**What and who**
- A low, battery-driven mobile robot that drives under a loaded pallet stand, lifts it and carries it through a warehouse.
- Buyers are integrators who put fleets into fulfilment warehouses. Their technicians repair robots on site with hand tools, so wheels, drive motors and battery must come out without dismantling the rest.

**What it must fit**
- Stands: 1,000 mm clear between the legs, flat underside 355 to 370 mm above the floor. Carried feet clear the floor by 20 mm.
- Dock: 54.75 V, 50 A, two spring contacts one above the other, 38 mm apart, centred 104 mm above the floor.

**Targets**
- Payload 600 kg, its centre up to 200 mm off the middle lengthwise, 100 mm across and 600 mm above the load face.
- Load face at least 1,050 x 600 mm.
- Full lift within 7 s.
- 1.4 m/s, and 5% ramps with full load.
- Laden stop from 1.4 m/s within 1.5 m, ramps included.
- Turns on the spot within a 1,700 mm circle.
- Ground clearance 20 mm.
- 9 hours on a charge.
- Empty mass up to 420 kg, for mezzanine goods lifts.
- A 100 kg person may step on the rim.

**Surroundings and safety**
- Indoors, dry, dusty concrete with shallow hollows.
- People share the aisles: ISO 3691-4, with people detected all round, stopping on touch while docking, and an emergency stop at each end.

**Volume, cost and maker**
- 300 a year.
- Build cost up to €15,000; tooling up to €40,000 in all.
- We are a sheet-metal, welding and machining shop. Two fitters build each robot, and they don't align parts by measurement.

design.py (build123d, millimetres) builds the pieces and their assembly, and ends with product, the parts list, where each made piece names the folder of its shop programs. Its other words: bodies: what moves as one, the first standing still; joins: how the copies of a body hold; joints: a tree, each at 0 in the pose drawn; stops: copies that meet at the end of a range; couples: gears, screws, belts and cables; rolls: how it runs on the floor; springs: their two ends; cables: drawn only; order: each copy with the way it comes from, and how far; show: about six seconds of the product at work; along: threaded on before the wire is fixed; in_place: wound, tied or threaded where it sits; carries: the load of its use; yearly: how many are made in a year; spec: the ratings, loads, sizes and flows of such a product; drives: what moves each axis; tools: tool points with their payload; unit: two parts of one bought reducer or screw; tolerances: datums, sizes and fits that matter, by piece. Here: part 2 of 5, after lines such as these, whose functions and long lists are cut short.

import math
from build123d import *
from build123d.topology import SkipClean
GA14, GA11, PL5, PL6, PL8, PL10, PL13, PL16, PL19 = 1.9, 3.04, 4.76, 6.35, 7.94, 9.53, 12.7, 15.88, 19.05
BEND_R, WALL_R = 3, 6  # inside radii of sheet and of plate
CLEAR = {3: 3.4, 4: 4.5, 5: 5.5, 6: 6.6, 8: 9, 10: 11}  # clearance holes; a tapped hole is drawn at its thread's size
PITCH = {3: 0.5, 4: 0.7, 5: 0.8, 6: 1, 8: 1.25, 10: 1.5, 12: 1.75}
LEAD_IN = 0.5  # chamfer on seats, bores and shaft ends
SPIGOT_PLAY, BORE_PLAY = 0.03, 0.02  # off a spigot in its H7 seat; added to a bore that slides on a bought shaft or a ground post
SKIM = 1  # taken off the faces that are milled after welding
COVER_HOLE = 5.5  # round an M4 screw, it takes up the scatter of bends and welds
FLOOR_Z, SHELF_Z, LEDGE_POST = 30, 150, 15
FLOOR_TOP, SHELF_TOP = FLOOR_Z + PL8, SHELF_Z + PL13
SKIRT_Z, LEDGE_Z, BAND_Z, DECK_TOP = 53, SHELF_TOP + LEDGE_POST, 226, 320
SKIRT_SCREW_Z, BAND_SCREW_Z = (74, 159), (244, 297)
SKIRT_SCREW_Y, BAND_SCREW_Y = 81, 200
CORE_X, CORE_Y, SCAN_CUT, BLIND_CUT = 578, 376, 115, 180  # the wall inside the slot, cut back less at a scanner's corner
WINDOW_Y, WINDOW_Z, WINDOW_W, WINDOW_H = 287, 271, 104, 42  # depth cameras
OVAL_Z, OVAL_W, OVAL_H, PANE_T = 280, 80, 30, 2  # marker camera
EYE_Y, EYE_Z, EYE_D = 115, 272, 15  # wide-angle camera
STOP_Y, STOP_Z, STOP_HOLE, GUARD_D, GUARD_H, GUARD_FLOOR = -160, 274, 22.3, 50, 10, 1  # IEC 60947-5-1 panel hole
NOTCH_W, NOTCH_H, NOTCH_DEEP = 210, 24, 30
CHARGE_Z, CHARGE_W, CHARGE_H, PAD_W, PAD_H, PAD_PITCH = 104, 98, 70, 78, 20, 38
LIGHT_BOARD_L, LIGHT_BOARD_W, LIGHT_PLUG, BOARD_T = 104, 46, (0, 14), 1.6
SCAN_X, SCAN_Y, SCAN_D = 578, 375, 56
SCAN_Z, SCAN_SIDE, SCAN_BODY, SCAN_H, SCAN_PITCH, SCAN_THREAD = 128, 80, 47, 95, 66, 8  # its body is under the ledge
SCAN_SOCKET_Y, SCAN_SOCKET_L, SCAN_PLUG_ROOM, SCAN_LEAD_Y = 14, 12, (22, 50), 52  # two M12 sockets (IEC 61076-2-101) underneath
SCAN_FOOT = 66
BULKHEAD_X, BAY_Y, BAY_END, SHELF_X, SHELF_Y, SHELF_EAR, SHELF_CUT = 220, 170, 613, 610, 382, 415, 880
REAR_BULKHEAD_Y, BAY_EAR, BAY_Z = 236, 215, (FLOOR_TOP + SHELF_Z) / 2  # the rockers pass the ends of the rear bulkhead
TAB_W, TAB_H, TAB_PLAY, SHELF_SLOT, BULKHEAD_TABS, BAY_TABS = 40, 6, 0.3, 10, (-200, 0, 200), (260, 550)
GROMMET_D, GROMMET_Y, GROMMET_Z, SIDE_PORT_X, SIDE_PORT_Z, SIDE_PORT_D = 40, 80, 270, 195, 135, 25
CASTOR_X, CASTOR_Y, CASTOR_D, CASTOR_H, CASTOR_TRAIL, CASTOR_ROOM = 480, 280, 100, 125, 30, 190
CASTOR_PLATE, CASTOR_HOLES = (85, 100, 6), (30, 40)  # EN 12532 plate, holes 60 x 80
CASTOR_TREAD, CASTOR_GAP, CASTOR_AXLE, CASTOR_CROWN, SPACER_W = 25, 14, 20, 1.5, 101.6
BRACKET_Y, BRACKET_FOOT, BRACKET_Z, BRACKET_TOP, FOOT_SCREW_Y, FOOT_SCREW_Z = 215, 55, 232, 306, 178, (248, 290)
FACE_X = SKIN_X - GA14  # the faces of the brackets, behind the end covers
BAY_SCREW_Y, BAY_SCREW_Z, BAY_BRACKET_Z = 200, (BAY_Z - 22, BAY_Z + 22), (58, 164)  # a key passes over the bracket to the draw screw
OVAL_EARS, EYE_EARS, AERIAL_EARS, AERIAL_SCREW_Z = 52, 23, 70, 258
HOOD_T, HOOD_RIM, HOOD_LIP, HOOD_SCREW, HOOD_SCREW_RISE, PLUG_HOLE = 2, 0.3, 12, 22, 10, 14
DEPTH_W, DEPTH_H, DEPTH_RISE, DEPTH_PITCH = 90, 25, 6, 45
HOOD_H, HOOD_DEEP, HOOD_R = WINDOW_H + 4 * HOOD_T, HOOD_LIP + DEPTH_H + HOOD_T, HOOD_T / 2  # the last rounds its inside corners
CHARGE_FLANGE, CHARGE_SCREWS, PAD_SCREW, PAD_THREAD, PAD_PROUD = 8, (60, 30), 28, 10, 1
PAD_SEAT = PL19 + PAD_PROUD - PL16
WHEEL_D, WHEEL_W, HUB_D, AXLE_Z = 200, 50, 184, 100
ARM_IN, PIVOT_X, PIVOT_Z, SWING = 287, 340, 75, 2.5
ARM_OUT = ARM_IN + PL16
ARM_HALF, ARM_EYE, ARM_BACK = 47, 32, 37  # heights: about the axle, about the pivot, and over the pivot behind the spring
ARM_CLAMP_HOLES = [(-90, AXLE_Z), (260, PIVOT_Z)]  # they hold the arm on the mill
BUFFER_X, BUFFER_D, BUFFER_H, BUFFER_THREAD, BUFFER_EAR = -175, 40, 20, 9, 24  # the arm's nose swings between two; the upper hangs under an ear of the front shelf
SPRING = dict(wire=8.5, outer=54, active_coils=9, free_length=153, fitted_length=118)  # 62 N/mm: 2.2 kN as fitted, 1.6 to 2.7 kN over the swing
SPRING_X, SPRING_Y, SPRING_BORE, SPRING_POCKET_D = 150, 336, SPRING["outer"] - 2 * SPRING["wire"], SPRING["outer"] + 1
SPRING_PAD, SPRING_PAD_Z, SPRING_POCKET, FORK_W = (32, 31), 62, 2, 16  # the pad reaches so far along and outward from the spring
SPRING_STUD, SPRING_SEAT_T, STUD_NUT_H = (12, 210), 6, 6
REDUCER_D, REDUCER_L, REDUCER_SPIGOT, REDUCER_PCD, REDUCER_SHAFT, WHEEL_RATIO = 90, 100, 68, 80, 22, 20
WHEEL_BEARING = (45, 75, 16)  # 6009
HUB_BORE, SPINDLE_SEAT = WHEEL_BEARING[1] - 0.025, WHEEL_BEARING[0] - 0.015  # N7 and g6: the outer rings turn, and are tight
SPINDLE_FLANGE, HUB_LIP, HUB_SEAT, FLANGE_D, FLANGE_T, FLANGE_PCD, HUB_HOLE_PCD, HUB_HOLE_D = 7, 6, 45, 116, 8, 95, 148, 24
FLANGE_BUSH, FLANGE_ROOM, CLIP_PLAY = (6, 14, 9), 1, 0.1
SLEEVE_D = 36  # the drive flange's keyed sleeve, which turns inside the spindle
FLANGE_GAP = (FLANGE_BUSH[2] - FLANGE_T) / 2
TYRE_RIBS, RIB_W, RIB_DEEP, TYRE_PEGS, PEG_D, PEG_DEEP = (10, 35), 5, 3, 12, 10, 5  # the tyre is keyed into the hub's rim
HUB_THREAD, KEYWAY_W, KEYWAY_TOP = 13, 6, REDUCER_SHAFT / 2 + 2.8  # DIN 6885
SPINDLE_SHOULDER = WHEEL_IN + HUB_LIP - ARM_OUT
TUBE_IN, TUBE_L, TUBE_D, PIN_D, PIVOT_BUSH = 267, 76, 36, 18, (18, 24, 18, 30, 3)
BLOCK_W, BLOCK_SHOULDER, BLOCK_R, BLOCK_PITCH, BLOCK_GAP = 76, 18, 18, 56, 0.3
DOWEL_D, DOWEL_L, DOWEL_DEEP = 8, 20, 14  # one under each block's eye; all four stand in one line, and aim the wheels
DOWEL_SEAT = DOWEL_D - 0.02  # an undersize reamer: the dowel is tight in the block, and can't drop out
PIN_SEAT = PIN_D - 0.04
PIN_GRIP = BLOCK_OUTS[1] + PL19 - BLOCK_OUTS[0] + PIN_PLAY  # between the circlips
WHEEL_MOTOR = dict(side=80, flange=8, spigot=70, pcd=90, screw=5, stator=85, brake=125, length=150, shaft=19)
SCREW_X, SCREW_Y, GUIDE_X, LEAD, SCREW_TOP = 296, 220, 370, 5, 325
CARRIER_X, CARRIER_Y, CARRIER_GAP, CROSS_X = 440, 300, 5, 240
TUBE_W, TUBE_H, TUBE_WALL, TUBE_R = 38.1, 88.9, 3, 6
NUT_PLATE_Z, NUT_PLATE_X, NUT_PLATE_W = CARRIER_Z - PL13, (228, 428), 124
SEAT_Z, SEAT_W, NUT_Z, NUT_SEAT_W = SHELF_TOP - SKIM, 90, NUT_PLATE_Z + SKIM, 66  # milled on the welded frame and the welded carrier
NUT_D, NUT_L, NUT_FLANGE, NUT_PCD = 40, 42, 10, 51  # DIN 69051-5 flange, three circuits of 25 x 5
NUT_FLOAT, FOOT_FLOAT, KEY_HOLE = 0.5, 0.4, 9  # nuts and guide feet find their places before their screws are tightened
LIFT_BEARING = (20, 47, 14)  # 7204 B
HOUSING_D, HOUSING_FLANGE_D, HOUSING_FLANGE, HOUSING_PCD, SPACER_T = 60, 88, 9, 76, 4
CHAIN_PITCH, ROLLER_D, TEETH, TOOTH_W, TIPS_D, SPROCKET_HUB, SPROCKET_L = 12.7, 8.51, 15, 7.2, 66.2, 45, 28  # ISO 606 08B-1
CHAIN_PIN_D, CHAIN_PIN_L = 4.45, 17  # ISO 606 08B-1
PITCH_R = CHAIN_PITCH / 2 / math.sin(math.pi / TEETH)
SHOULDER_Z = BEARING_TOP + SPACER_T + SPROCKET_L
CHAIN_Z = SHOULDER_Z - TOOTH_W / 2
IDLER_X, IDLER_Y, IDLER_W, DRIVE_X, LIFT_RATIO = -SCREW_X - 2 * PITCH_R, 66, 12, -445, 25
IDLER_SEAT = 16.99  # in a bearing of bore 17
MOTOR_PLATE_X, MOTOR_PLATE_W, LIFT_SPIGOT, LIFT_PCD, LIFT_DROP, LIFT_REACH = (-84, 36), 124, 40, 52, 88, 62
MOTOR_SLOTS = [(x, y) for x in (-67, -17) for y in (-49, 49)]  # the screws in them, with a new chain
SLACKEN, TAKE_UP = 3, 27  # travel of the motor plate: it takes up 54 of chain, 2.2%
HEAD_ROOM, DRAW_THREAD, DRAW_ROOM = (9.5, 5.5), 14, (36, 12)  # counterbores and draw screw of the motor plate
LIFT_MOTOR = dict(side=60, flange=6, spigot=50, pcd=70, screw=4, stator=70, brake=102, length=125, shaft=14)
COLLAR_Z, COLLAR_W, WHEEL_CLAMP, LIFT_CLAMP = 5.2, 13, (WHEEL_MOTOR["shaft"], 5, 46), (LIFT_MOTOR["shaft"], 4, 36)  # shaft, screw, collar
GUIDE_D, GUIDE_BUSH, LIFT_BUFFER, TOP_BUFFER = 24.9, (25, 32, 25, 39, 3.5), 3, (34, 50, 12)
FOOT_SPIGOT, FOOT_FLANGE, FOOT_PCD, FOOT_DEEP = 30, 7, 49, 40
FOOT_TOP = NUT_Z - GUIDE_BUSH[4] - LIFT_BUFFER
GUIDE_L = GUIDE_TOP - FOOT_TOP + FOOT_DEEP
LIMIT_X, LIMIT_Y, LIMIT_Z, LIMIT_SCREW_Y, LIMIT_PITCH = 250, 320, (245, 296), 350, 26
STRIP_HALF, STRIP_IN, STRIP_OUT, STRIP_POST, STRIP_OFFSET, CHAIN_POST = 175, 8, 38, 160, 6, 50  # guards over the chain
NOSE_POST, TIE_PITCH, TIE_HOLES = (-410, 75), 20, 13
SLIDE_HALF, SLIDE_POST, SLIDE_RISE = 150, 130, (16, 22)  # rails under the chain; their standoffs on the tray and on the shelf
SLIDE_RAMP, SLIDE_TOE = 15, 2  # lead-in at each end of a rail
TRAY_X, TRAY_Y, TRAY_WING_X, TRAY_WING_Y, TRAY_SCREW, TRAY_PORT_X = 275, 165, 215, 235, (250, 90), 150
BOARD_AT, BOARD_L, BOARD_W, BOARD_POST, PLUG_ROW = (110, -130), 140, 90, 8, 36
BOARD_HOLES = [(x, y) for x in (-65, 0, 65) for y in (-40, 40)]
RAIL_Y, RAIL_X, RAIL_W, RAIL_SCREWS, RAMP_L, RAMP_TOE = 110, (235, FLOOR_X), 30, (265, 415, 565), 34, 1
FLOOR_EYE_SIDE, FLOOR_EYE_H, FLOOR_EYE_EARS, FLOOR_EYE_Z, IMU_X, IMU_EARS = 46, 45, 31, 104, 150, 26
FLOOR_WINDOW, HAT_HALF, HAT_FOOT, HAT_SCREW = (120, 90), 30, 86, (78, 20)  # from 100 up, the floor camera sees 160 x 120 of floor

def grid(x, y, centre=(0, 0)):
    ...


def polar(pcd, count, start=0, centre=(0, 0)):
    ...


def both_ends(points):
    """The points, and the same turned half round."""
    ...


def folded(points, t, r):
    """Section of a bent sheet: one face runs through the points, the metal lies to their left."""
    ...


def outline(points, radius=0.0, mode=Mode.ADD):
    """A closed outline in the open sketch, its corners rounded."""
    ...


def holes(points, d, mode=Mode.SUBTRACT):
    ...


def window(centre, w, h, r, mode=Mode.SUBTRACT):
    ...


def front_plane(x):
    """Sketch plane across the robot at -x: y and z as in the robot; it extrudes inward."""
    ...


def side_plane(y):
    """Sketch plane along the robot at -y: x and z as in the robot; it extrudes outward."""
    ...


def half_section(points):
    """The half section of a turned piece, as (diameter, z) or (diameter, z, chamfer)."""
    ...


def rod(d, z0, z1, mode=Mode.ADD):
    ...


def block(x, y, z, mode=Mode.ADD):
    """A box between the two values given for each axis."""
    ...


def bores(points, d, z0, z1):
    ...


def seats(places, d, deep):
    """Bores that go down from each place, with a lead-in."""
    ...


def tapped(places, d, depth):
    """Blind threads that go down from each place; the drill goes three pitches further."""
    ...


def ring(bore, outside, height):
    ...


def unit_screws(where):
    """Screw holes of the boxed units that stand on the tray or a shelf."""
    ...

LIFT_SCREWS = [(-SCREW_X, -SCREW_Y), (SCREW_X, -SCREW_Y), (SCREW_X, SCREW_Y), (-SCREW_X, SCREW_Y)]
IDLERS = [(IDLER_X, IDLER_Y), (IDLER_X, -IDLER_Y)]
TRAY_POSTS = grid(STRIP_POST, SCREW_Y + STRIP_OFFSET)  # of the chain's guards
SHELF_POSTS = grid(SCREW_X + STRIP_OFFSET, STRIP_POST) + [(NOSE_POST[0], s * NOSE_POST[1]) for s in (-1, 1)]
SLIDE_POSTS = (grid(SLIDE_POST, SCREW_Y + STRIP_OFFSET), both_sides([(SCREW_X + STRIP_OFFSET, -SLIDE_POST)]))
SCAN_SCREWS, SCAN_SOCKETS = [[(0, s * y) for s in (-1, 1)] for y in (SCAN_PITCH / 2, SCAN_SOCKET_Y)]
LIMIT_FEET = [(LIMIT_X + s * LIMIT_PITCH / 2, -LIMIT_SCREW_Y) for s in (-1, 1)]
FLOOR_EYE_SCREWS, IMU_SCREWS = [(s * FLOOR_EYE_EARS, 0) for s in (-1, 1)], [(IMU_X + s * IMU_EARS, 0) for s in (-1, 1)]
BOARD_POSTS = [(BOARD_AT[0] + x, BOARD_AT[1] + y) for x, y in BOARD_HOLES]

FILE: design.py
# ---------------------------------------------------------------- Brackets and what they carry

def make_sensor_bracket():
    foot = BRACKET_Y - BRACKET_FOOT
    with BuildPart() as bracket:
        plan = [(-CORE_X, foot), (-CORE_X, BRACKET_Y), (-FACE_X, BRACKET_Y), (-FACE_X, -BRACKET_Y), (-CORE_X, -BRACKET_Y), (-CORE_X, -foot)]
        extrude(Plane.XY.offset(BRACKET_Z) * folded(plan, PL5, WALL_R), BRACKET_TOP - BRACKET_Z, dir=(0, 0, 1))
        with BuildSketch(front_plane(FACE_X)):
            holes([(s * BAND_SCREW_Y, z) for s in (-1, 1) for z in BAND_SCREW_Z], 4, Mode.ADD)
            holes([(STOP_Y, STOP_Z)], STOP_HOLE, Mode.ADD)
            holes([(EYE_Y, EYE_Z)], EYE_D, Mode.ADD)
            holes([(s * OVAL_EARS, OVAL_Z) for s in (-1, 1)] + [(EYE_Y, EYE_Z + s * EYE_EARS) for s in (-1, 1)] + [(s * AERIAL_EARS, AERIAL_SCREW_Z) for s in (-1, 1)], 3, Mode.ADD)
            with Locations((0, OVAL_Z)):
                SlotOverall(OVAL_W - 6, OVAL_H - 6)
            window((0, BRACKET_Z), NOTCH_W, 2 * (BAND_Z + NOTCH_H - BRACKET_Z), 5, Mode.ADD)
        extrude(amount=PL5, mode=Mode.SUBTRACT)
        with BuildSketch(front_plane(CORE_X)):
            holes([(s * FOOT_SCREW_Y, z) for s in (-1, 1) for z in FOOT_SCREW_Z], 4, Mode.ADD)
        extrude(amount=-PL5, mode=Mode.SUBTRACT)
        with BuildSketch(side_plane(0)):
            holes([(HOOD_SCREW - FACE_X, WINDOW_Z + DEPTH_RISE + s * HOOD_SCREW_RISE) for s in (-1, 1)], CLEAR[3], Mode.ADD)
            with Locations((-CORE_X - 31, GROMMET_Z)):
                SlotOverall(44, 18, rotation=90)  # leads of the light and the depth camera
        extrude(amount=BRACKET_Y, both=True, mode=Mode.SUBTRACT)
    return bracket.part


def hood_shape(wall):
    """The funnel and the camera's pocket, so much larger all round. The camera seats on the flat inside the floor's round."""
    draft, wide, high = (DEPTH_H + HOOD_T) * math.tan(math.radians(1.5)), DEPTH_W + 2 * HOOD_R, DEPTH_H + 2 * HOOD_R
    levels = [(HOOD_RIM, 0, WINDOW_W, WINDOW_H, 5), (HOOD_LIP, DEPTH_RISE, wide + 2 * draft, high + 2 * draft, 5), (HOOD_LIP + DEPTH_H + wall, DEPTH_RISE, wide, high, 5 - draft)]
    with BuildPart() as shape:
        for deep, rise, w, h, r in levels:
            with BuildSketch(Plane.XY.offset(-deep)):
                window((0, rise), w + 2 * wall, h + 2 * wall + (2 * wall if deep == HOOD_RIM else 0), r + wall, Mode.ADD)
        loft(ruled=True)
        fillet(shape.edges().group_by(Axis.Z)[0], HOOD_R + wall)
        if wall:
            fillet(shape.edges().filter_by_position(Axis.Z, -HOOD_LIP - 0.1, 0.1 - HOOD_LIP), HOOD_R)  # where the pocket leaves the funnel
    return shape.part


def make_camera_hood():
    with BuildPart() as hood:
        add(hood_shape(HOOD_T))
        add(hood_shape(0), mode=Mode.SUBTRACT)
        bores([(s * DEPTH_PITCH / 2, DEPTH_RISE) for s in (-1, 1)], CLEAR[3], -HOOD_DEEP, -HOOD_LIP)
        bores([(0, DEPTH_RISE)], PLUG_HOLE, -HOOD_DEEP, -HOOD_LIP)
    return hood.part


def make_camera_bracket():
    back, leg = -HOOD_DEEP - GA11, BRACKET_Y - WINDOW_Y
    with BuildPart() as bracket:
        extrude(Plane.XZ * folded([(leg, 8 - HOOD_SCREW), (leg, back), (DEPTH_PITCH / 2 + 10, back)], GA11, BEND_R), HOOD_SCREW_RISE + 8, both=True)
        bores([(s * DEPTH_PITCH / 2, 0) for s in (-1, 1)], CLEAR[3], back, -HOOD_DEEP)
        bores([(0, 0)], PLUG_HOLE, back, -HOOD_DEEP)
        with BuildSketch(Plane.YZ.offset(leg)):
            holes([(s * HOOD_SCREW_RISE, -HOOD_SCREW) for s in (-1, 1)], 3, Mode.ADD)
        extrude(amount=GA11, mode=Mode.SUBTRACT)
    return bracket.part


def make_marker_window():
    with BuildPart() as pane:
        with BuildSketch():
            SlotOverall(OVAL_W, OVAL_H)
        extrude(amount=PANE_T)
    return pane.part


def make_bay_bracket():  # holds the charging block in front and shuts the battery in at the rear; its feet lie on the bay walls' ears
    side, foot, (low, high) = BAY_Y + PL5, BAY_END + PL5, BAY_BRACKET_Z
    half = [(-foot, BAY_EAR), (-foot, side), (-FACE_X, side)]
    with BuildPart() as bracket:
        extrude(Plane.XY.offset(low) * folded(half + [(x, -y) for x, y in half[::-1]], PL5, WALL_R), high - low, dir=(0, 0, 1))
        with BuildSketch(front_plane(FACE_X)):
            holes([(s * SKIRT_SCREW_Y, z) for s in (-1, 1) for z in SKIRT_SCREW_Z] + grid(*CHARGE_SCREWS, (0, CHARGE_Z)), 4, Mode.ADD)
            window((0, CHARGE_Z), CHARGE_W + 1, CHARGE_H + 1, 3, Mode.ADD)
        extrude(amount=PL5, mode=Mode.SUBTRACT)
        with BuildSketch(front_plane(foot)):
            with Locations(*[(s * BAY_SCREW_Y, z) for s in (-1, 1) for z in BAY_SCREW_Z]):
                SlotCenterToCenter(4, COVER_HOLE)
        extrude(amount=PL5, mode=Mode.SUBTRACT)
    return bracket.part


def make_charging_block():
    pads = [(0, s * PAD_PITCH / 2) for s in (-1, 1)]
    with BuildPart() as insulator:
        with BuildSketch():
            RectangleRounded(2 * CHARGE_SCREWS[0] + 16, CHARGE_H + 12, 5)
        extrude(amount=CHARGE_FLANGE)
        with BuildSketch():
            RectangleRounded(CHARGE_W, CHARGE_H, 4)
        extrude(amount=PL19)
        with BuildSketch(Plane.XY.offset(PAD_SEAT)):
            for spot in pads:
                window(spot, PAD_W + 0.4, PAD_H + 0.4, 4, Mode.ADD)
        extrude(amount=PL19, mode=Mode.SUBTRACT)
        with BuildSketch():
            holes(grid(*CHARGE_SCREWS) + grid(PAD_SCREW, PAD_PITCH / 2), CLEAR[4], Mode.ADD)
            for spot in pads:
                window(spot, 38, 15, 4, Mode.ADD)  # the cable lug seats on the pad
        extrude(amount=CHARGE_FLANGE, mode=Mode.SUBTRACT)
    return insulator.part


def make_charging_pad():
    with BuildPart() as pad:
        with BuildSketch():
            RectangleRounded(PAD_W, PAD_H, 4)
        extrude(amount=-PL16)
        tapped([(s * PAD_SCREW, 0) for s in (-1, 1)], 4, PAD_THREAD)
        tapped([(0, 0)], 6, PAD_THREAD)
    return pad.part


def make_scanner_bracket():
    web = (SHELF_CUT - SCAN_X - SCAN_Y) / math.sqrt(2) + 5
    with BuildPart() as bracket:
        extrude(Plane.XZ * folded([(-SCAN_FOOT - 11, SHELF_TOP), (web, SHELF_TOP), (web, SCAN_Z - GA11), (SCAN_SIDE / 2 - 6, SCAN_Z - GA11)], GA11, BEND_R), SCAN_SIDE / 2 + 2, both=True)
        bores([(-SCAN_FOOT, s * SCAN_PITCH / 2) for s in (-1, 1)], CLEAR[5], SHELF_TOP, SHELF_TOP + GA11)
        with BuildSketch(Plane.XY.offset(SCAN_Z)):
            holes(SCAN_SCREWS, CLEAR[5], Mode.ADD)
            SlotOverall(*SCAN_PLUG_ROOM[::-1], rotation=90)
        extrude(amount=-GA11, mode=Mode.SUBTRACT)
    return bracket.part


def make_floor_camera_bracket():  # stands on the motor hatch, between the ends of the wheel motors
    leg, under = FLOOR_WINDOW[0] / 2 + 2, FLOOR_EYE_Z - GA11
    half = [(-HAT_FOOT, FLOOR_Z), (-leg, FLOOR_Z), (-leg, under)]
    with BuildPart() as bracket:
        extrude(Plane.XZ * folded(half + [(-x, z) for x, z in half[::-1]], GA11, BEND_R), HAT_HALF, both=True)
        bores(grid(*HAT_SCREW), CLEAR[4], FLOOR_Z, FLOOR_Z + GA11)
        with BuildSketch(Plane.XY.offset(under)):
            RectangleRounded(FLOOR_EYE_SIDE + 1, FLOOR_EYE_SIDE + 1, 3)  # leaves the ring light open
            holes(FLOOR_EYE_SCREWS, 4, Mode.ADD)
        extrude(amount=GA11, mode=Mode.SUBTRACT)
    return bracket.part


def make_limit_bracket():
    with BuildPart() as bracket:
        extrude(Plane.YZ * folded([(-LIMIT_SCREW_Y - 14, SHELF_TOP), (-LIMIT_Y, SHELF_TOP), (-LIMIT_Y, LIMIT_Z[1] + 13)], GA11, BEND_R), LIMIT_PITCH / 2 + 9, both=True)
        bores([(x - LIMIT_X, y) for x, y in LIMIT_FEET], CLEAR[5], SHELF_TOP, SHELF_TOP + GA11)
        with BuildSketch(side_plane(LIMIT_Y)):
            with Locations(*[(0, z) for z in LIMIT_Z]):
                SlotCenterToCenter(6, 12.5, rotation=90)
        extrude(amount=GA11, mode=Mode.SUBTRACT)
    return bracket.part


def make_tray():
    edge = [(TRAY_X, TRAY_Y), (TRAY_WING_X, TRAY_Y), (TRAY_WING_X, TRAY_WING_Y), (-TRAY_WING_X, TRAY_WING_Y), (-TRAY_WING_X, TRAY_Y), (-TRAY_X, TRAY_Y)]
    with BuildPart() as tray:
        with BuildSketch():
            outline(both_ends(edge), 8)
            for s in (-1, 1):
                window((s * TRAY_PORT_X, 0), 110, 70, 20)  # leads from below
            holes([(0, 0)], 24)  # the floor camera's plug
            holes(grid(*TRAY_SCREW), CLEAR[6])
            holes(unit_screws("tray") + TRAY_POSTS + SLIDE_POSTS[0], 4)
            holes(BOARD_POSTS, 3)
        extrude(amount=PL6)
    return tray.part


def make_control_board():
    with BuildPart() as board:
        with BuildSketch():
            Rectangle(BOARD_L, BOARD_W)
            holes(BOARD_HOLES, 3.2)
        extrude(amount=BOARD_T)
    return board.part


def make_battery_rail():
    start, end = RAIL_X
    with BuildPart() as rail:
        with BuildSketch():
            window(((start + end) / 2, 0), end - start, RAIL_W, 3, Mode.ADD)
            holes([(x, 0) for x in RAIL_SCREWS], 4)
        extrude(amount=PL10)
        with BuildSketch(Plane.XZ):
            outline([(end - RAMP_L, PL10), (end, RAMP_TOE), (end, PL10)])  # the battery's nose rides up this ramp
        extrude(amount=RAIL_W / 2, both=True, mode=Mode.SUBTRACT)
    return rail.part


# ---------------------------------------------------------------- Drive units

def landing(z, swing):
    """The ends of the face that lies flat on a buffer at the height z when the arm has swung so far, nose down."""
    pivot = Vector(PIVOT_X, PIVOT_Z)
    ends = [Vector(BUFFER_X + s * (BUFFER_D / 2 + 8), z) for s in (-1, 1)]
    return [tuple(pivot + (end - pivot).rotate(Axis.Z, -swing))[:2] for end in ends]


def rocker_outline():
    """Corners of the arm as it lies in the robot: (x, z, radius)."""
    low, high, hub = landing(FLOOR_TOP + BUFFER_H, SWING), landing(SHELF_Z - BUFFER_H, -SWING), ARM_HALF + 6
    under = [(*low[0], 6), (*low[1], 20), (-hub, AXLE_Z - ARM_HALF, 40), (hub, AXLE_Z - ARM_HALF, 40)]
    eye = [(PIVOT_X + ARM_EYE, PIVOT_Z + s * ARM_EYE, ARM_EYE - 4) for s in (-1, 1)]
    over = [(SPRING_X + SPRING_PAD[0], PIVOT_Z + ARM_BACK, 40), (hub, AXLE_Z + ARM_HALF, 40), (-hub, AXLE_Z + ARM_HALF, 40), (*high[1], 20), (*high[0], 6)]
    return under + eye + over


def rocker_seats(z):
    return [(REDUCER_SPIGOT, [(0, AXLE_Z, z)]), (TUBE_D + 0.1, [(PIVOT_X, PIVOT_Z, z)])]


def make_rocker_arm():  # alike on both faces, so it serves the left and the right
    with BuildPart() as arm:
        with BuildSketch() as side:
            outline([p[:2] for p in rocker_outline()])
            for x, y, r in rocker_outline():
                fillet(side.vertices().sort_by_distance((x, y))[0], r)
            holes(polar(REDUCER_PCD, 4, 45, (0, AXLE_Z)) + ARM_CLAMP_HOLES, CLEAR[6])
            window((SPRING_X, SPRING_PAD_Z + PL16 / 2), TAB_W + 2 * TAB_PLAY, PL16 + 2 * TAB_PLAY, 0.5)  # for the spring pad's tab
        extrude(amount=PL16)
        for z, turn in ((PL16, 0), (0, 180)):
            for d, spots in rocker_seats(z):
                seats([Location(p, (turn, 0, 0)) for p in spots], d, PL16)
    return arm.part


def make_pivot_tube():
    c, step, bore = LEAD_IN, ARM_OUT - TUBE_IN, PIVOT_BUSH[1]
    with BuildPart() as tube:
        revolve(half_section([(bore, 0), (TUBE_D, 0, c), (TUBE_D, step), (TUBE_D + 4, step), (TUBE_D + 4, TUBE_L, c), (bore, TUBE_L)]))
    return tube.part


def spring_pad_plan():
    (along, outward), arm = SPRING_PAD, SPRING_Y - ARM_OUT
    with BuildSketch() as plan:
        window((0, (arm - outward) / 2), 2 * along, arm + outward, 4, Mode.ADD)
        with Locations((0, arm + PL16 / 2)):
            Rectangle(TAB_W, PL16)  # goes through the arm
        with Locations((-along, 0)):
            SlotCenterToCenter(2 * along, FORK_W, mode=Mode.SUBTRACT)  # it slides on round the stud
    return plan.sketch


def make_spring_pad():  # alike on both faces, so it serves the left and the right
    with BuildPart() as pad:
        extrude(spring_pad_plan(), PL16)
        for z in (0, PL16 - SPRING_POCKET):
            rod(SPRING_POCKET_D, z, z + SPRING_POCKET, Mode.SUBTRACT)
    return pad.part


def make_rocker_spring():
    return ring(SPRING_BORE, SPRING["outer"], SPRING["fitted_length"])


def make_spring_seat():
    c, bore, spigot, outside = LEAD_IN, SPRING_STUD[0] + 0.5, SPRING_BORE - 1.5, SPRING["outer"]
    with BuildPart() as seat:
        revolve(half_section([(bore, -10), (spigot, -10, 1.5), (spigot, 0), (outside, 0, c), (outside, SPRING_SEAT_T, c), (bore, SPRING_SEAT_T)]))
    return seat.part


def pivot_block_outline():
    top = PIVOT_Z - FLOOR_TOP + BLOCK_R
    half = [(BLOCK_W / 2, 0, 0), (BLOCK_W / 2, BLOCK_SHOULDER, 1), (BLOCK_R, BLOCK_SHOULDER, 3), (BLOCK_R, top, BLOCK_R - 2)]
    return half + [(-x, y, r) for x, y, r in half[::-1]]


def make_pivot_block():
    with BuildPart() as lug:
        with BuildSketch() as side:
            outline([p[:2] for p in pivot_block_outline()])
            for x, y, r in pivot_block_outline():
                if r:
                    fillet(side.vertices().sort_by_distance((x, y))[0], r)
        extrude(amount=PL19)
        seats([(0, PIVOT_Z - FLOOR_TOP, PL19)], PIN_D, PL19)
        with Locations(*[Location((s * BLOCK_PITCH / 2, 0, PL19 / 2), (-90, 0, 0)) for s in (-1, 1)]):
            rod(8, 0, BLOCK_SHOULDER, Mode.SUBTRACT)
        foot = Location((0, 0, PL19 / 2), (90, 0, 0))
        seats([foot], DOWEL_SEAT, DOWEL_DEEP)
        with Locations(foot):
            rod(DOWEL_D - 0.5, -DOWEL_DEEP - 1, 0, Mode.SUBTRACT)  # the drill goes further than the reamer
    return lug.part


def make_pivot_pin():
    d, groove, wide, end, c = PIN_SEAT, 17, 1.3, 3.5, LEAD_IN  # DIN 471 grooves
    with BuildPart() as pin:
        revolve(half_section([(0, -end), (d, -end, c), (d, -wide), (groove, -wide), (groove, 0), (d, 0),
                              (d, PIN_GRIP), (groove, PIN_GRIP), (groove, PIN_GRIP + wide), (d, PIN_GRIP + wide), (d, PIN_GRIP + end, c), (0, PIN_GRIP + end)]))
    return pin.part


def make_spindle():
    c, seat, bore, spigot = LEAD_IN, SPINDLE_SEAT, SLEEVE_D + 2 * FLANGE_ROOM, REDUCER_SPIGOT - SPIGOT_PLAY
    clip = SPINDLE_SHOULDER + 2 * WHEEL_BEARING[2] + CLIP_PLAY  # DIN 471 groove
    with BuildPart() as spindle:
        revolve(half_section([(bore, -8, c), (spigot, -8, c), (spigot, 0), (98, 0, c), (98, SPINDLE_FLANGE, c), (54, SPINDLE_FLANGE), (54, SPINDLE_SHOULDER, c), (seat, SPINDLE_SHOULDER),
                              (seat, clip), (42.5, clip), (42.5, clip + 1.85), (seat, clip + 1.85), (seat, clip + 5.7, c), (bore, clip + 5.7, c)]))
        bores(polar(REDUCER_PCD, 4, 45), CLEAR[6], 0, SPINDLE_FLANGE)
    return spindle.part


def rim_section():
    """Where tyre and hub meet, from the inner face outward."""
    root = HUB_D - 2 * RIB_DEEP
    return [(HUB_D, 0), *[p for z in TYRE_RIBS for p in ((HUB_D, z), (root, z), (root, z + RIB_W), (HUB_D, z + RIB_W))], (HUB_D, WHEEL_W)]


PEGS = [Rot(0, 0, (k + 0.5) * 360 / TYRE_PEGS) * Location((HUB_D / 2, 0, WHEEL_W / 2), (0, 90, 0)) for k in range(TYRE_PEGS)]


def make_wheel_hub():
    c, seat, recess = LEAD_IN, HUB_BORE, FLANGE_D + 2 * FLANGE_ROOM
    clip = HUB_LIP + 2 * WHEEL_BEARING[2] + CLIP_PLAY  # DIN 472 groove
    with BuildPart() as hub:
        revolve(half_section([(110, 0, c), *rim_section(), (recess, WHEEL_W, c), (recess, HUB_SEAT), (seat, HUB_SEAT, c),
                              (seat, clip + 2.65), (78, clip + 2.65), (78, clip), (seat, clip), (seat, HUB_LIP), (68, HUB_LIP), (68, HUB_LIP / 2), (110, HUB_LIP / 2)]))
        tapped([(x, y, HUB_SEAT) for x, y in polar(FLANGE_PCD, 6)], 6, HUB_THREAD)
        bores(polar(HUB_HOLE_PCD, 6, 30), HUB_HOLE_D, 0, WHEEL_W)
        with Locations(*PEGS):
            rod(PEG_D, -PEG_DEEP, 1, Mode.SUBTRACT)
    return hub.part


def make_tyre():  # its ribs hold it sideways, and its pegs carry the torque
    with BuildPart() as tyre:
        revolve(half_section([(WHEEL_D, 0, 2), (WHEEL_D, WHEEL_W, 2), *rim_section()[::-1]]))
        with Locations(*PEGS):
            rod(PEG_D, -PEG_DEEP, 1)
    return tyre.part


def make_drive_flange():  # the reducer's shaft alone centres it; it drives the hub through rubber bushes
    c, bore, sleeve = LEAD_IN, REDUCER_SHAFT + BORE_PLAY, -63
    with BuildPart() as flange:
        revolve(half_section([(bore, sleeve, c), (SLEEVE_D, sleeve, c), (SLEEVE_D, 0), (FLANGE_D, 0, c), (FLANGE_D, FLANGE_T, c), (bore, FLANGE_T, c)]))
        block((0, KEYWAY_TOP), (-KEYWAY_W / 2, KEYWAY_W / 2), (sleeve, FLANGE_T), Mode.SUBTRACT)
        bores(polar(FLANGE_PCD, 6), FLANGE_BUSH[1], 0, FLANGE_T)
    return flange.part


# ---------------------------------------------------------------- Lift

def make_bearing_housing():
    c, seat, body = LEAD_IN, LIFT_BEARING[1], HOUSING_D - SPIGOT_PLAY
    floor = HOUSING_FLANGE - 2 * LIFT_BEARING[2]
    with BuildPart() as housing:
        revolve(half_section([(41, floor - 5), (body, floor - 5, 1), (body, 0), (HOUSING_FLANGE_D, 0, c), (HOUSING_FLANGE_D, HOUSING_FLANGE, c), (seat, HOUSING_FLANGE, c), (seat, floor), (41, floor)]))
        bores(polar(HOUSING_PCD, 4, 45), CLEAR[6], 0, HOUSING_FLANGE)
    return housing.part


def make_bearing_cap():
    with BuildPart() as cap:
        with BuildSketch():
            Circle(HOUSING_FLANGE_D / 2 + 1)
            holes([(0, 0)], 41)
            holes(polar(HOUSING_PCD, 4, 45), CLEAR[6])
        extrude(amount=GA11)
    return cap.part


def make_guide_foot():
    c, top, spigot, bore = LEAD_IN, FOOT_TOP - SEAT_Z, FOOT_SPIGOT - 2 * FOOT_FLOAT, GUIDE_D + BORE_PLAY
    with BuildPart() as foot:
        revolve(half_section([(18, -6), (spigot, -6, c), (spigot, 0), (58, 0, c), (58, FOOT_FLANGE, c), (35, FOOT_FLANGE), (35, top, c), (bore, top, c),
                              (bore, top - FOOT_DEEP), (CLEAR[10], top - FOOT_DEEP), (CLEAR[10], 5), (18, 5)]))
        bores(polar(FOOT_PCD, 4, 45), 5 + 2 * FOOT_FLOAT, 0, FOOT_FLANGE)
    return foot.part


def make_guide_post():
    with BuildPart() as post:
        revolve(half_section([(0, 0), (GUIDE_D, 0, 1), (GUIDE_D, GUIDE_L, 1), (0, GUIDE_L)]))
        tapped([Rot(180, 0, 0), Pos(0, 0, GUIDE_L)], 10, 21)
    return post.part


def make_stop_disc():
    with BuildPart() as disc:
        with BuildSketch():
            Circle(TOP_BUFFER[1] / 2)
            holes([(0, 0)], CLEAR[10])
        extrude(amount=PL8)
    return disc.part


def carrier_tube(length):
    with BuildPart() as tube:
        with BuildSketch(Plane.YZ):
            RectangleRounded(TUBE_W, TUBE_H, TUBE_R)
            RectangleRounded(TUBE_W - 2 * TUBE_WALL, TUBE_H - 2 * TUBE_WALL, TUBE_R - TUBE_WALL, mode=Mode.SUBTRACT)
        extrude(amount=length / 2, both=True)
        bores([(0, 0)], CLEAR[6], -TUBE_H / 2, 0)  # vents and drains it once its ends are welded shut
    return tube.part


def make_side_tube():
    return carrier_tube(2 * (CARRIER_X - GA14))


def make_cross_tube():
    return carrier_tube(2 * (CARRIER_Y - TUBE_W))


def make_tube_cap():  # an open end would shear a finger at the deck's edge
    with BuildPart() as cap:
        with BuildSketch():
            RectangleRounded(TUBE_W, TUBE_H, TUBE_R)
        extrude(amount=GA14)
    return cap.part


NUT_SEATS = [(NUT_D + 2 * NUT_FLOAT, [(0, 0, SKIM)]), (GUIDE_BUSH[1], [(GUIDE_X - SCREW_X, 0, SKIM)])]


def make_nut_plate():
    guide = GUIDE_X - SCREW_X
    with BuildPart() as plate:
        with BuildSketch():
            window((sum(NUT_PLATE_X) / 2 - SCREW_X, 0), NUT_PLATE_X[1] - NUT_PLATE_X[0], NUT_PLATE_W, 8, Mode.ADD)
            holes(polar(NUT_PCD, 4, 45), CLEAR[6])
            holes(polar(FOOT_PCD, 4, 45, (guide, 0)), KEY_HOLE)  # the guide foot's screws go in through them
        extrude(amount=PL13)
        with BuildSketch():
            with Locations((guide / 2, 0)):
                SlotCenterToCenter(guide, NUT_SEAT_W)
        extrude(amount=SKIM, mode=Mode.SUBTRACT)
        for d, spots in NUT_SEATS:
            seats([Location(p, (180, 0, 0)) for p in spots], d, PL13)
    return plate.part


def make_motor_plate():
    with BuildPart() as plate:
        with BuildSketch():
            window((sum(MOTOR_PLATE_X) / 2, 0), MOTOR_PLATE_X[1] - MOTOR_PLATE_X[0], MOTOR_PLATE_W, 6, Mode.ADD)
            with Locations(*[(x + (TAKE_UP - SLACKEN) / 2, y) for x, y in MOTOR_SLOTS]):
                SlotCenterToCenter(TAKE_UP + SLACKEN, CLEAR[8] + 0.6, mode=Mode.SUBTRACT)
            window((MOTOR_PLATE_X[0] + DRAW_THREAD + DRAW_ROOM[0] / 2, 0), *DRAW_ROOM, 3)  # the draw screw's tip runs in it
        extrude(amount=PL10)
        with Locations(*[(x, y, PL10) for x, y in polar(LIFT_PCD, 4, 45)]):
            CounterBoreHole(CLEAR[5] / 2, HEAD_ROOM[0] / 2, HEAD_ROOM[1])
        seats([Rot(180, 0, 0)], LIFT_SPIGOT, PL10)
        with Locations(Location((MOTOR_PLATE_X[0], 0, PL10 / 2), (0, 90, 0))):
            rod(5, 0, DRAW_THREAD, Mode.SUBTRACT)
    return plate.part


def make_idler_stud():
    c, seat = LEAD_IN, CHAIN_Z - IDLER_W / 2 - SHELF_TOP
    with BuildPart() as stud:
        revolve(half_section([(8.5, 0), (22, 0, c), (22, seat, c), (IDLER_SEAT, seat), (IDLER_SEAT, seat + IDLER_W - 0.3, c), (8.5, seat + IDLER_W - 0.3)]))
    return stud.part


def make_chain_guard():  # lies over a straight run; the leads that cross the chain are tied to it
    with BuildPart() as guard:
        with BuildSketch():
            window((0, (STRIP_IN - STRIP_OUT) / 2), 2 * STRIP_HALF, STRIP_IN + STRIP_OUT, 6, Mode.ADD)
            holes([(s * STRIP_POST, 0) for s in (-1, 1)], CLEAR[4])
            with GridLocations(TIE_PITCH, 0, TIE_HOLES, 1):
                Circle(CLEAR[5] / 2, mode=Mode.SUBTRACT)
        extrude(amount=GA11)
    return guard.part


def make_chain_rail():  # lies under a long run, which would sag off its teeth; the pin ends of the ISO 606 08B-1 chain slide on it
    with BuildPart() as rail:
        with BuildSketch():
            window((0, (STRIP_IN - STRIP_OUT) / 2), 2 * SLIDE_HALF, STRIP_IN + STRIP_OUT, 6, Mode.ADD)
            holes([(s * SLIDE_POST, 0) for s in (-1, 1)], CLEAR[4])
        extrude(amount=PL5)
        with BuildSketch(Plane.XZ):
            outline([(SLIDE_HALF - SLIDE_RAMP, PL5), (SLIDE_HALF, SLIDE_TOE), (SLIDE_HALF, PL5)])
            mirror(about=Plane.YZ)  # the chain runs both ways
        extrude(amount=STRIP_OUT, both=True, mode=Mode.SUBTRACT)
    return rail.part

def make_sprocket_guard():  # over the idlers and the drive sprocket
    row, step = -SCREW_X - STRIP_OFFSET, NOSE_POST[0] - 10
    half = [(row + STRIP_IN, STRIP_HALF), (row - STRIP_OUT, STRIP_HALF), (row - STRIP_OUT, IDLER_Y + 44), (step, IDLER_Y + 44), (step, 42), (DRIVE_X - TAKE_UP - 42, 42)]
    with BuildPart() as guard:
        with BuildSketch():
            outline(half + [(x, -y) for x, y in half[::-1]], 6)
            holes([p for p in SHELF_POSTS if p[0] < 0], COVER_HOLE)
            holes(IDLERS, 16)
            with Locations((row, 0)), GridLocations(0, TIE_PITCH, 1, TIE_HOLES):
                Circle(CLEAR[5] / 2, mode=Mode.SUBTRACT)
        extrude(amount=GA11)
    return guard.part


CHAIN_WHEELS = [*((p, 1) for p in LIFT_SCREWS), (IDLERS[0], -1), ((DRIVE_X, 0), 1), (IDLERS[1], -1)]  # centre, and the way the chain goes round


def chain_layout():
    """The chain's pins, and for each sprocket the angle at which one of them sits."""
    runs = []
    for (a, sa), (b, sb) in zip(CHAIN_WHEELS, CHAIN_WHEELS[1:] + CHAIN_WHEELS[:1]):
        gap = Vector(*b) - Vector(*a)
        lean = math.asin((sb - sa) * PITCH_R / gap.length)
        runs.append((math.atan2(gap.Y, gap.X) - lean, gap.length * math.cos(lean) / CHAIN_PITCH))
    wraps = [s * (runs[k][0] - runs[k - 1][0]) % math.tau * TEETH / math.tau for k, (_, s) in enumerate(CHAIN_WHEELS)]
    total = sum(wraps) + sum(length for _, length in runs)
    step = total / (2 * round(total / 2))
    pins, phases, along = [], [], step / 2
    for k, (centre, s) in enumerate(CHAIN_WHEELS):
        on = lambda heading: Vector(*centre) + Vector(math.sin(heading), -math.cos(heading)) * s * PITCH_R
        phases.append(math.degrees(runs[k - 1][0] + s * (along + 1) * math.tau / TEETH) - s * 90)
        while along < wraps[k]:
            pins.append(on(runs[k - 1][0] + s * along * math.tau / TEETH))
            along += step
        heading, length = runs[k]
        along -= wraps[k]
        while along < length:
            pins.append(on(heading) + Vector(math.cos(heading), math.sin(heading)) * along * CHAIN_PITCH)
            along += step
        along -= length
    return pins, [round(p % (360 / TEETH), 1) for p in phases]


# ---------------------------------------------------------------- Bought parts

def screw(d, length, head, key, sink):
    """head: its half section from the shank round to the axis; key: across flats; sink: depth of the socket."""
    tip = min(0.12 * d, 0.6)
    with BuildPart() as part:
        revolve(half_section([(0, -length), (d - 2 * tip, -length), (d, tip - length), *head]))
        with BuildSketch(Plane.XY.offset(head[-1][1])):
            RegularPolygon(key / 2, 6, major_radius=False)
        extrude(amount=-sink, mode=Mode.SUBTRACT)
    return part.part


def cap_screw(d, length):  # ISO 4762
    across, key = {3: (5.5, 2.5), 4: (7, 3), 5: (8.5, 4), 6: (10, 5), 8: (13, 6), 10: (16, 8)}[d]
    return screw(d, length, [(d, 0), (across, 0), (across, 0.9 * d), (across - 0.2 * d, d), (0, d)], key, 0.55 * d)


def button_screw(d, length):  # ISO 7380
    across, key = {3: (5.7, 2), 4: (7.6, 2.5), 5: (9.5, 3), 6: (10.5, 4), 8: (14, 5), 10: (17.5, 6)}[d]
    return screw(d, length, [(d, 0), (across, 0), (across, 0.08 * d), (0.8 * across, 0.35 * d), (0.5 * across, 0.55 * d), (0, 0.55 * d)], key, 0.35 * d)


def sunk_screw(d, length):  # ISO 10642
    return screw(d, length, [(d, -0.62 * d), (2.24 * d, 0), (0, 0)], {4: 2.5, 8: 5}[d], 0.38 * d)


def make_tapping_screw():  # ISO 7049, 2.9 x 9.5
    with BuildPart() as part:
        revolve(half_section([(0, -9.5), (0.6, -9.5), (2.9, -7.2), (2.9, 0), (5.5, 0), (5.5, 1.4), (3.6, 2.4), (0, 2.4)]))
        block((-1.4, 1.4), (-0.3, 0.3), (1, 2.4), Mode.SUBTRACT)
        block((-0.3, 0.3), (-1.4, 1.4), (1, 2.4), Mode.SUBTRACT)
    return part.part


def make_set_screw():  # ISO 4026, M6 x 12
    return screw(6, 12, [(6, 0), (0, 0)], 3, 3.5)


def make_spring_stud():  # threaded rod
    d, length = SPRING_STUD
    with BuildPart() as stud:
        revolve(half_section([(0, -length), (d, -length, 0.6), (d, 0), (0, 0)]))
    return stud.part


def make_pivot_dowel():  # ISO 8735, m6; a screw in its thread draws it out
    d = DOWEL_D + 0.01
    with BuildPart() as pin:
        revolve(half_section([(5, 0), (d, 0, LEAD_IN), (d, DOWEL_L, 1), (0, DOWEL_L), (0, 8), (5, 8)]))
    return pin.part


def nut(d, flats, height):
    with BuildPart() as part:
        with BuildSketch():
            RegularPolygon(flats / 2, 6, major_radius=False)
            holes([(0, 0)], d)
        extrude(amount=height)
    return part.part


def standoff(d, flats, height, stud):
    undercut = 1.5 * PITCH[d]
    with BuildPart() as part:
        rod(1.18 * flats, 0, height)
        chamfer(part.edges().filter_by(GeomType.CIRCLE), 0.08 * flats)
        with BuildSketch():
            RegularPolygon(flats / 2, 6, major_radius=False, rotation=30)
        extrude(amount=height, mode=Mode.INTERSECT)
        rod(d, height - stud, height, Mode.SUBTRACT)
        rod(d - 1.3 * PITCH[d], -undercut, 0)
        rod(d, -stud, -undercut)
        chamfer(part.edges().group_by(Axis.Z)[0], 0.6 * PITCH[d])
    return part.part


def circlip(groove, thick, wide, lug, inward=False):  # DIN 471, or DIN 472 in a bore
    s = -1 if inward else 1
    with BuildPart() as part:
        with BuildSketch():
            Circle(groove / 2 + (0 if inward else wide))
            holes([(0, 0)], groove - (2 * wide if inward else 0))
            eyes = [(v * lug * 0.9, -math.sqrt((groove / 2 + s * lug * 0.55) ** 2 - (lug * 0.9) ** 2)) for v in (-1, 1)]
            holes(eyes, lug, Mode.ADD)
            holes(eyes, lug * 0.4)
            Rectangle(lug * 0.7, groove, align=(Align.CENTER, Align.MAX), mode=Mode.SUBTRACT)
        extrude(amount=thick)
    return part.part


def key(width, length):  # DIN 6885 A, along z, standing on x = 0
    with BuildPart() as part:
        with BuildSketch(Plane.YZ):
            SlotOverall(length, width, rotation=90)
        extrude(amount=width)
    return part.part


def keyed(shaft_d, width):
    """Where a key lies across its shaft."""
    return shaft_d / 2 - {5: 3, 6: 3.5}[width]


def inner_ring(bore, outside, width):
    with BuildPart() as part:
        race = bore + 0.32 * (outside - bore)
        revolve(half_section([(bore, 0, 0.6), (race, 0), (race, width), (bore, width, 0.6)]))
    return part.part


def outer_ring(bore, outside, width):  # with its balls and seals
    with BuildPart() as part:
        seal, race = bore + 0.32 * (outside - bore) + 0.1, outside - 0.26 * (outside - bore)
        revolve(half_section([(seal, 0.6), (race, 0.6), (race, 0), (outside, 0, 0.6), (outside, width, 0.6), (race, width), (race, width - 0.6), (seal, width - 0.6)]))
    return part.part


def bush(bore, outside, length, flange, thick):
    outside += 0.04  # r7, for an H7 seat
    with BuildPart() as part:
        revolve(half_section([(bore, thick - length, 0.6), (outside, thick - length, 0.6), (outside, 0), (flange, 0), (flange, thick), (bore, thick, 0.6)]))
    return part.part


def grommet(hole, bore):
    with BuildPart() as part:
        revolve(half_section([(bore, -2), (hole + 3, -2, 0.8), (hole + 3, 0), (hole, 0), (hole, PL5), (hole + 3, PL5), (hole + 3, PL5 + 2, 0.8), (bore, PL5 + 2)]))
    return part.part


def servo_sockets(side, stator, length, **_):
    """For power and brake, and for the encoder."""
    return [Location((-side / 2 - 15, 0, z), (0, -90, 0)) for z in (13 - stator, 12 - length)]


def servo_case(side, flange, spigot, pcd, screw, stator, brake, length, shaft):
    with BuildPart() as case:
        with BuildSketch():
            RectangleRounded(side, side, 3)
            holes(polar(pcd, 4, 45), CLEAR[screw])
        extrude(amount=-flange)
        with BuildSketch():
            RegularPolygon(side / 2, 8, major_radius=False, rotation=22.5)
        extrude(amount=-stator)
        rod(side - 4, -brake, -stator)  # spring brake
        rod(side - 14, -length, -brake)  # encoder
        rod(spigot, 0, 3)
        for d, socket in zip((18, 13), servo_sockets(side, stator, length)):
            with Locations(socket):
                rod(d, -side / 2 - 15, 0)
        rod(shaft + 0.1, 8 - length, 3, Mode.SUBTRACT)
        rod(side / 2 + 1, 10 - stator, -flange - 4, Mode.SUBTRACT)
    return case.part


def servo_rotor(side, flange, stator, length, shaft, **_):
    with BuildPart() as rotor:
        rod(shaft, 9 - length, 28)
        rod(side / 2, 10.2 - stator, -flange - 4.2)
    return rotor.part


def collar_room(shaft, screw, outside, deep):
    """Room in a reducer's case for its input, and a hole for the key."""
    rod(shaft + 6.1, 0, deep, Mode.SUBTRACT)
    rod(outside + 1, COLLAR_Z - 0.2, COLLAR_Z + COLLAR_W + 0.2, Mode.SUBTRACT)
    with Locations(clamp_seat(shaft, screw)):
        rod(1.8 * screw, 0, outside, Mode.SUBTRACT)


def make_wheel_reducer():
    m = WHEEL_MOTOR
    with BuildPart() as case:
        revolve(half_section([(30.1, 5), (REDUCER_SPIGOT, 5, LEAD_IN), (REDUCER_SPIGOT, 0), (REDUCER_D, 0, 1), (REDUCER_D, 20 - REDUCER_L, 2), (30.1, 20 - REDUCER_L)]))
        block((-40, 40), (-40, 40), (-REDUCER_L, 20 - REDUCER_L))
        rod(60, -60, -6, Mode.SUBTRACT)
        with Locations((0, 0, -REDUCER_L)):
            collar_room(*WHEEL_CLAMP, REDUCER_L - 60)
        rod(m["spigot"], -REDUCER_L, 4 - REDUCER_L, Mode.SUBTRACT)
        bores(polar(REDUCER_PCD, 4, 45), 6, -16, 0)
        bores(polar(m["pcd"], 4, 45), 5, -REDUCER_L, 12 - REDUCER_L)
    return case.part


def make_wheel_reducer_output():
    with BuildPart() as shaft:
        revolve(half_section([(0, -50), (59.8, -50), (59.8, -6.2), (30, -6.2), (30, 6), (REDUCER_SHAFT, 6), (REDUCER_SHAFT, 46, 1), (0, 46)]))
        add(Pos(keyed(REDUCER_SHAFT, 6), 0, 28) * key(6, 28), mode=Mode.SUBTRACT)
    return shaft.part


def clamp_seat(shaft, screw):
    """Where the screw across a collar's slit bears."""
    return Location((shaft / 2 + screw + 0.5, screw, COLLAR_Z + COLLAR_W / 2), (-90, 0, 0))


def slit_collar(shaft, screw, outside):
    """A reducer's input: it grips the motor's shaft, whose flange lies at z = 0."""
    with BuildPart() as collar:
        rod(outside, COLLAR_Z, COLLAR_Z + COLLAR_W)
        rod(shaft + 6, COLLAR_Z, 36)
        rod(shaft, 0, 30, Mode.SUBTRACT)
        block((0, outside), (-0.75, 0.75), (0, 30), Mode.SUBTRACT)
        with Locations(clamp_seat(shaft, screw)):
            rod(1.8 * screw, 0, outside, Mode.SUBTRACT)
            rod(CLEAR[screw], -screw, 0, Mode.SUBTRACT)
            rod(screw, -outside, 0, Mode.SUBTRACT)
    return collar.part


def make_wheel_reducer_input():
    with BuildPart() as sun:
        add(slit_collar(*WHEEL_CLAMP))
        rod(16, 36, REDUCER_L - 50.3)
    return sun.part


LIFT_INPUT = Location((LIFT_REACH, 0, -LIFT_DROP), (0, -90, 0)) * Rot(0, 0, 180)  # the motor's face on the lift reducer, sockets up


def make_lift_reducer():
    m = LIFT_MOTOR
    with BuildPart() as case:
        rod(60, 30 - LIFT_DROP, 0)
        rod(LIFT_SPIGOT, 0, 3)
        block((-30, LIFT_REACH), (-30, 30), (-LIFT_DROP - 30, 30 - LIFT_DROP))
        rod(20.1, -6, 3, Mode.SUBTRACT)
        rod(40, 10.3 - LIFT_DROP, -6, Mode.SUBTRACT)
        bores(polar(LIFT_PCD, 4, 45), 5, -12, 0)
        with Locations(LIFT_INPUT):
            rod(m["spigot"], 0, 4, Mode.SUBTRACT)
            collar_room(*LIFT_CLAMP, LIFT_REACH)
            bores(polar(m["pcd"], 4, 45), 4, 0, 10)
        rod(16, -LIFT_DROP, 20 - LIFT_DROP, Mode.SUBTRACT)
    return case.part


def make_lift_reducer_output():
    with BuildPart() as shaft:
        revolve(half_section([(0, 10.5 - LIFT_DROP), (39.8, 10.5 - LIFT_DROP), (39.8, -6.2), (20, -6.2), (20, SHOULDER_Z - SPROCKET_L - SHELF_TOP), (16, SHOULDER_Z - SPROCKET_L - SHELF_TOP), (16, 39, 1), (0, 39)]))
        add(Pos(keyed(16, 5), 0, 26) * key(5, 20), mode=Mode.SUBTRACT)
    return shaft.part


def make_lift_reducer_input():
    with BuildPart() as pinion:
        add(slit_collar(*LIFT_CLAMP))
        rod(20, 36, LIFT_REACH - 0.5)
    return pinion.part


def make_ball_screw():
    end = -SPROCKET_L - SPACER_T - 2 * LIFT_BEARING[2] - 10
    with BuildPart() as shaft:
        revolve(half_section([(0, end), (20, end, 1), (20, 0), (25, 0), (25, SCREW_TOP - SHOULDER_Z, 1), (0, SCREW_TOP - SHOULDER_Z)]))
        add(Pos(keyed(20, 6), 0, -SPROCKET_L / 2) * key(6, 20), mode=Mode.SUBTRACT)
    return shaft.part


def make_ball_nut():
    with BuildPart() as part:
        revolve(half_section([(25, -NUT_FLANGE), (62, -NUT_FLANGE, 1), (62, 0), (NUT_D, 0), (NUT_D, NUT_L - NUT_FLANGE, 1), (25, NUT_L - NUT_FLANGE)]))
        block((-40, 40), (-24, 24), (-NUT_L, NUT_L), Mode.INTERSECT)
        bores(polar(NUT_PCD, 4, 45) + polar(NUT_PCD, 2), 6, -NUT_FLANGE, 0)
    return part.part


def make_lock_nut():  # KM 4
    with BuildPart() as part:
        revolve(half_section([(20, 0), (26, 0), (32, 1.7), (32, 6), (20, 6)]))
        with PolarLocations(16, 4):
            Box(4, 4, 12, mode=Mode.SUBTRACT)
    return part.part


SET_SCREWS = [Location((0, 0, SPROCKET_L / 2), turn) for turn in ((0, 90, 0), (-90, 0, 0))]


def sprocket(bore, keyway=0):
    """Teeth about z = 0 with a gap toward +x; a keyed one has its hub on top, with two set screw holes."""
    seat, flank, tips, narrow = 0.505 * ROLLER_D, 0.12 * ROLLER_D * (TEETH + 2), TIPS_D / 2, 0.13 * CHAIN_PITCH
    span = math.radians(70 - 45 / TEETH)
    root = tips - CHAIN_PITCH / 2
    end, centre = [Vector(PITCH_R - r * math.cos(span), r * math.sin(span)) for r in (seat, seat + flank)]
    on, tip = [centre + (end - centre).rotate(Axis.Z, a) for a in (8, 16)]
    flip = lambda v: (v.X, -v.Y)
    with BuildPart() as wheel:
        revolve(half_section([(bore, -TOOTH_W / 2), (2 * root, -TOOTH_W / 2), (2 * tips, narrow - TOOTH_W / 2), (2 * tips, TOOTH_W / 2 - narrow), (2 * root, TOOTH_W / 2), (bore, TOOTH_W / 2)]))
        with BuildSketch(mode=Mode.PRIVATE) as gap:
            with BuildLine():
                ThreePointArc(end, (PITCH_R - seat, 0), flip(end))
                ThreePointArc(flip(end), flip(on), flip(tip))
                Polyline(flip(tip), (tips + 2, -tip.Y), (tips + 2, tip.Y), tip)
                ThreePointArc(tip, on, end)
            make_face()
        with BuildSketch():
            with PolarLocations(0, TEETH):
                add(gap.sketch)
        extrude(amount=TOOTH_W, both=True, mode=Mode.SUBTRACT)
        if keyway:
            add(Pos(0, 0, -TOOTH_W / 2) * ring(bore, SPROCKET_HUB, SPROCKET_L))
            block((0, keyed(bore, keyway) + keyway + 0.3), (-keyway / 2, keyway / 2), (-SPROCKET_L, SPROCKET_L), Mode.SUBTRACT)
            with Locations(*SET_SCREWS):
                rod(6, 0, SPROCKET_HUB / 2, Mode.SUBTRACT)
    return wheel.part


def make_chain():  # its links are drawn as one piece
    pins, plate, waist, inside, outside = chain_layout()[0], 5.9, 4.7, 7.75, 14.5
    beside = lambda a, b: (b - a).normalized().cross(Vector(0, 0, 1))
    trios = list(zip(pins[-1:] + pins[:-1], pins, pins[1:] + pins[:1]))
    with BuildSketch(Plane.XY.offset(inside / 2)) as plates:
        for s, mode in ((1, Mode.ADD), (-1, Mode.SUBTRACT)):
            outline([q for a, b, c in trios for q in (b + beside(a, c) * s * plate, (b + c) / 2 + beside(b, c) * s * waist)], mode=mode)
    with BuildPart() as rollers:
        with Locations(*pins):
            Cylinder(ROLLER_D / 2 - 0.1, inside)
    with BuildPart() as pin_ends:
        with Locations(*pins), Locations(*[(0, 0, s * (CHAIN_PIN_L + outside) / 4) for s in (-1, 1)]):
            Cylinder(CHAIN_PIN_D / 2, (CHAIN_PIN_L - outside) / 2)
    side = extrude(plates.sketch, (outside - inside) / 2, dir=(0, 0, 1))
    with SkipClean():
        return side.fuse(side.moved(Pos(0, 0, -(inside + outside) / 2)), *rollers.solids(), *pin_ends.solids(), glue=True)


def make_castor_plate():
    with BuildPart() as plate:
        with BuildSketch():
            RectangleRounded(*CASTOR_PLATE[:2], 10)
            holes(grid(*CASTOR_HOLES), CLEAR[8])
        extrude(amount=-CASTOR_PLATE[2])
        rod(70, -13, -CASTOR_PLATE[2])  # swivel race
        rod(40, -19, -13)
    return plate.part


def make_castor_fork():
    axle, reach = (CASTOR_TRAIL, CASTOR_D / 2 - CASTOR_H), CASTOR_GAP / 2 + CASTOR_TREAD
    with BuildPart() as fork:
        rod(74, -23, -13.1)
        with BuildSketch(Plane.XZ):
            outline([(-34, -20), (36, -20), (axle[0] + 22, axle[1] - 20), (axle[0] - 22, axle[1] - 20)], 4)
        extrude(amount=CASTOR_GAP / 2 - 0.2, both=True)
        with Locations(Location((axle[0], 0, axle[1]), (90, 0, 0))):
            rod(CASTOR_AXLE, -reach, reach)
            for s in (-1, 1):
                rod(CASTOR_AXLE + 10, *sorted((s * reach, s * (reach - 2.8))))  # keeps the wheel on
        rod(40.1, -19.2, -13, Mode.SUBTRACT)
    return fork.part


def make_castor_wheel():  # one of a castor's two, which turn apart; its tread is crowned
    shoulder, web, bore = CASTOR_D / 2 - CASTOR_CROWN, CASTOR_TREAD - 3, CASTOR_AXLE / 2 + 0.05
    with BuildPart() as wheel:
        with BuildSketch(Plane.XZ):
            with BuildLine():
                Polyline((shoulder, 0), (bore, 0), (bore, web), (38, web), (38, CASTOR_TREAD), (shoulder, CASTOR_TREAD))
                ThreePointArc((shoulder, CASTOR_TREAD), (CASTOR_D / 2, CASTOR_TREAD / 2), (shoulder, 0))
            make_face()
        revolve()
    return wheel.part


def make_rocker_buffer():
    with BuildPart() as buffer:
        revolve(half_section([(8, 0), (BUFFER_D, 0), (BUFFER_D, BUFFER_H, 1), (0, BUFFER_H), (0, BUFFER_THREAD), (8, BUFFER_THREAD)]))
    return buffer.part


def make_flange_bush():  # its two steel sleeves and the rubber between them are drawn as one
    bore, outside, length = FLANGE_BUSH[0] + 0.1, FLANGE_BUSH[1] + 0.04, FLANGE_BUSH[2]
    half = [(bore, 0), (9.5, 0), (9.5, FLANGE_GAP), (outside, FLANGE_GAP, 0.4)]
    with BuildPart() as part:
        revolve(half_section(half + [(d, length - z, *c) for d, z, *c in half[::-1]]))
    return part.part
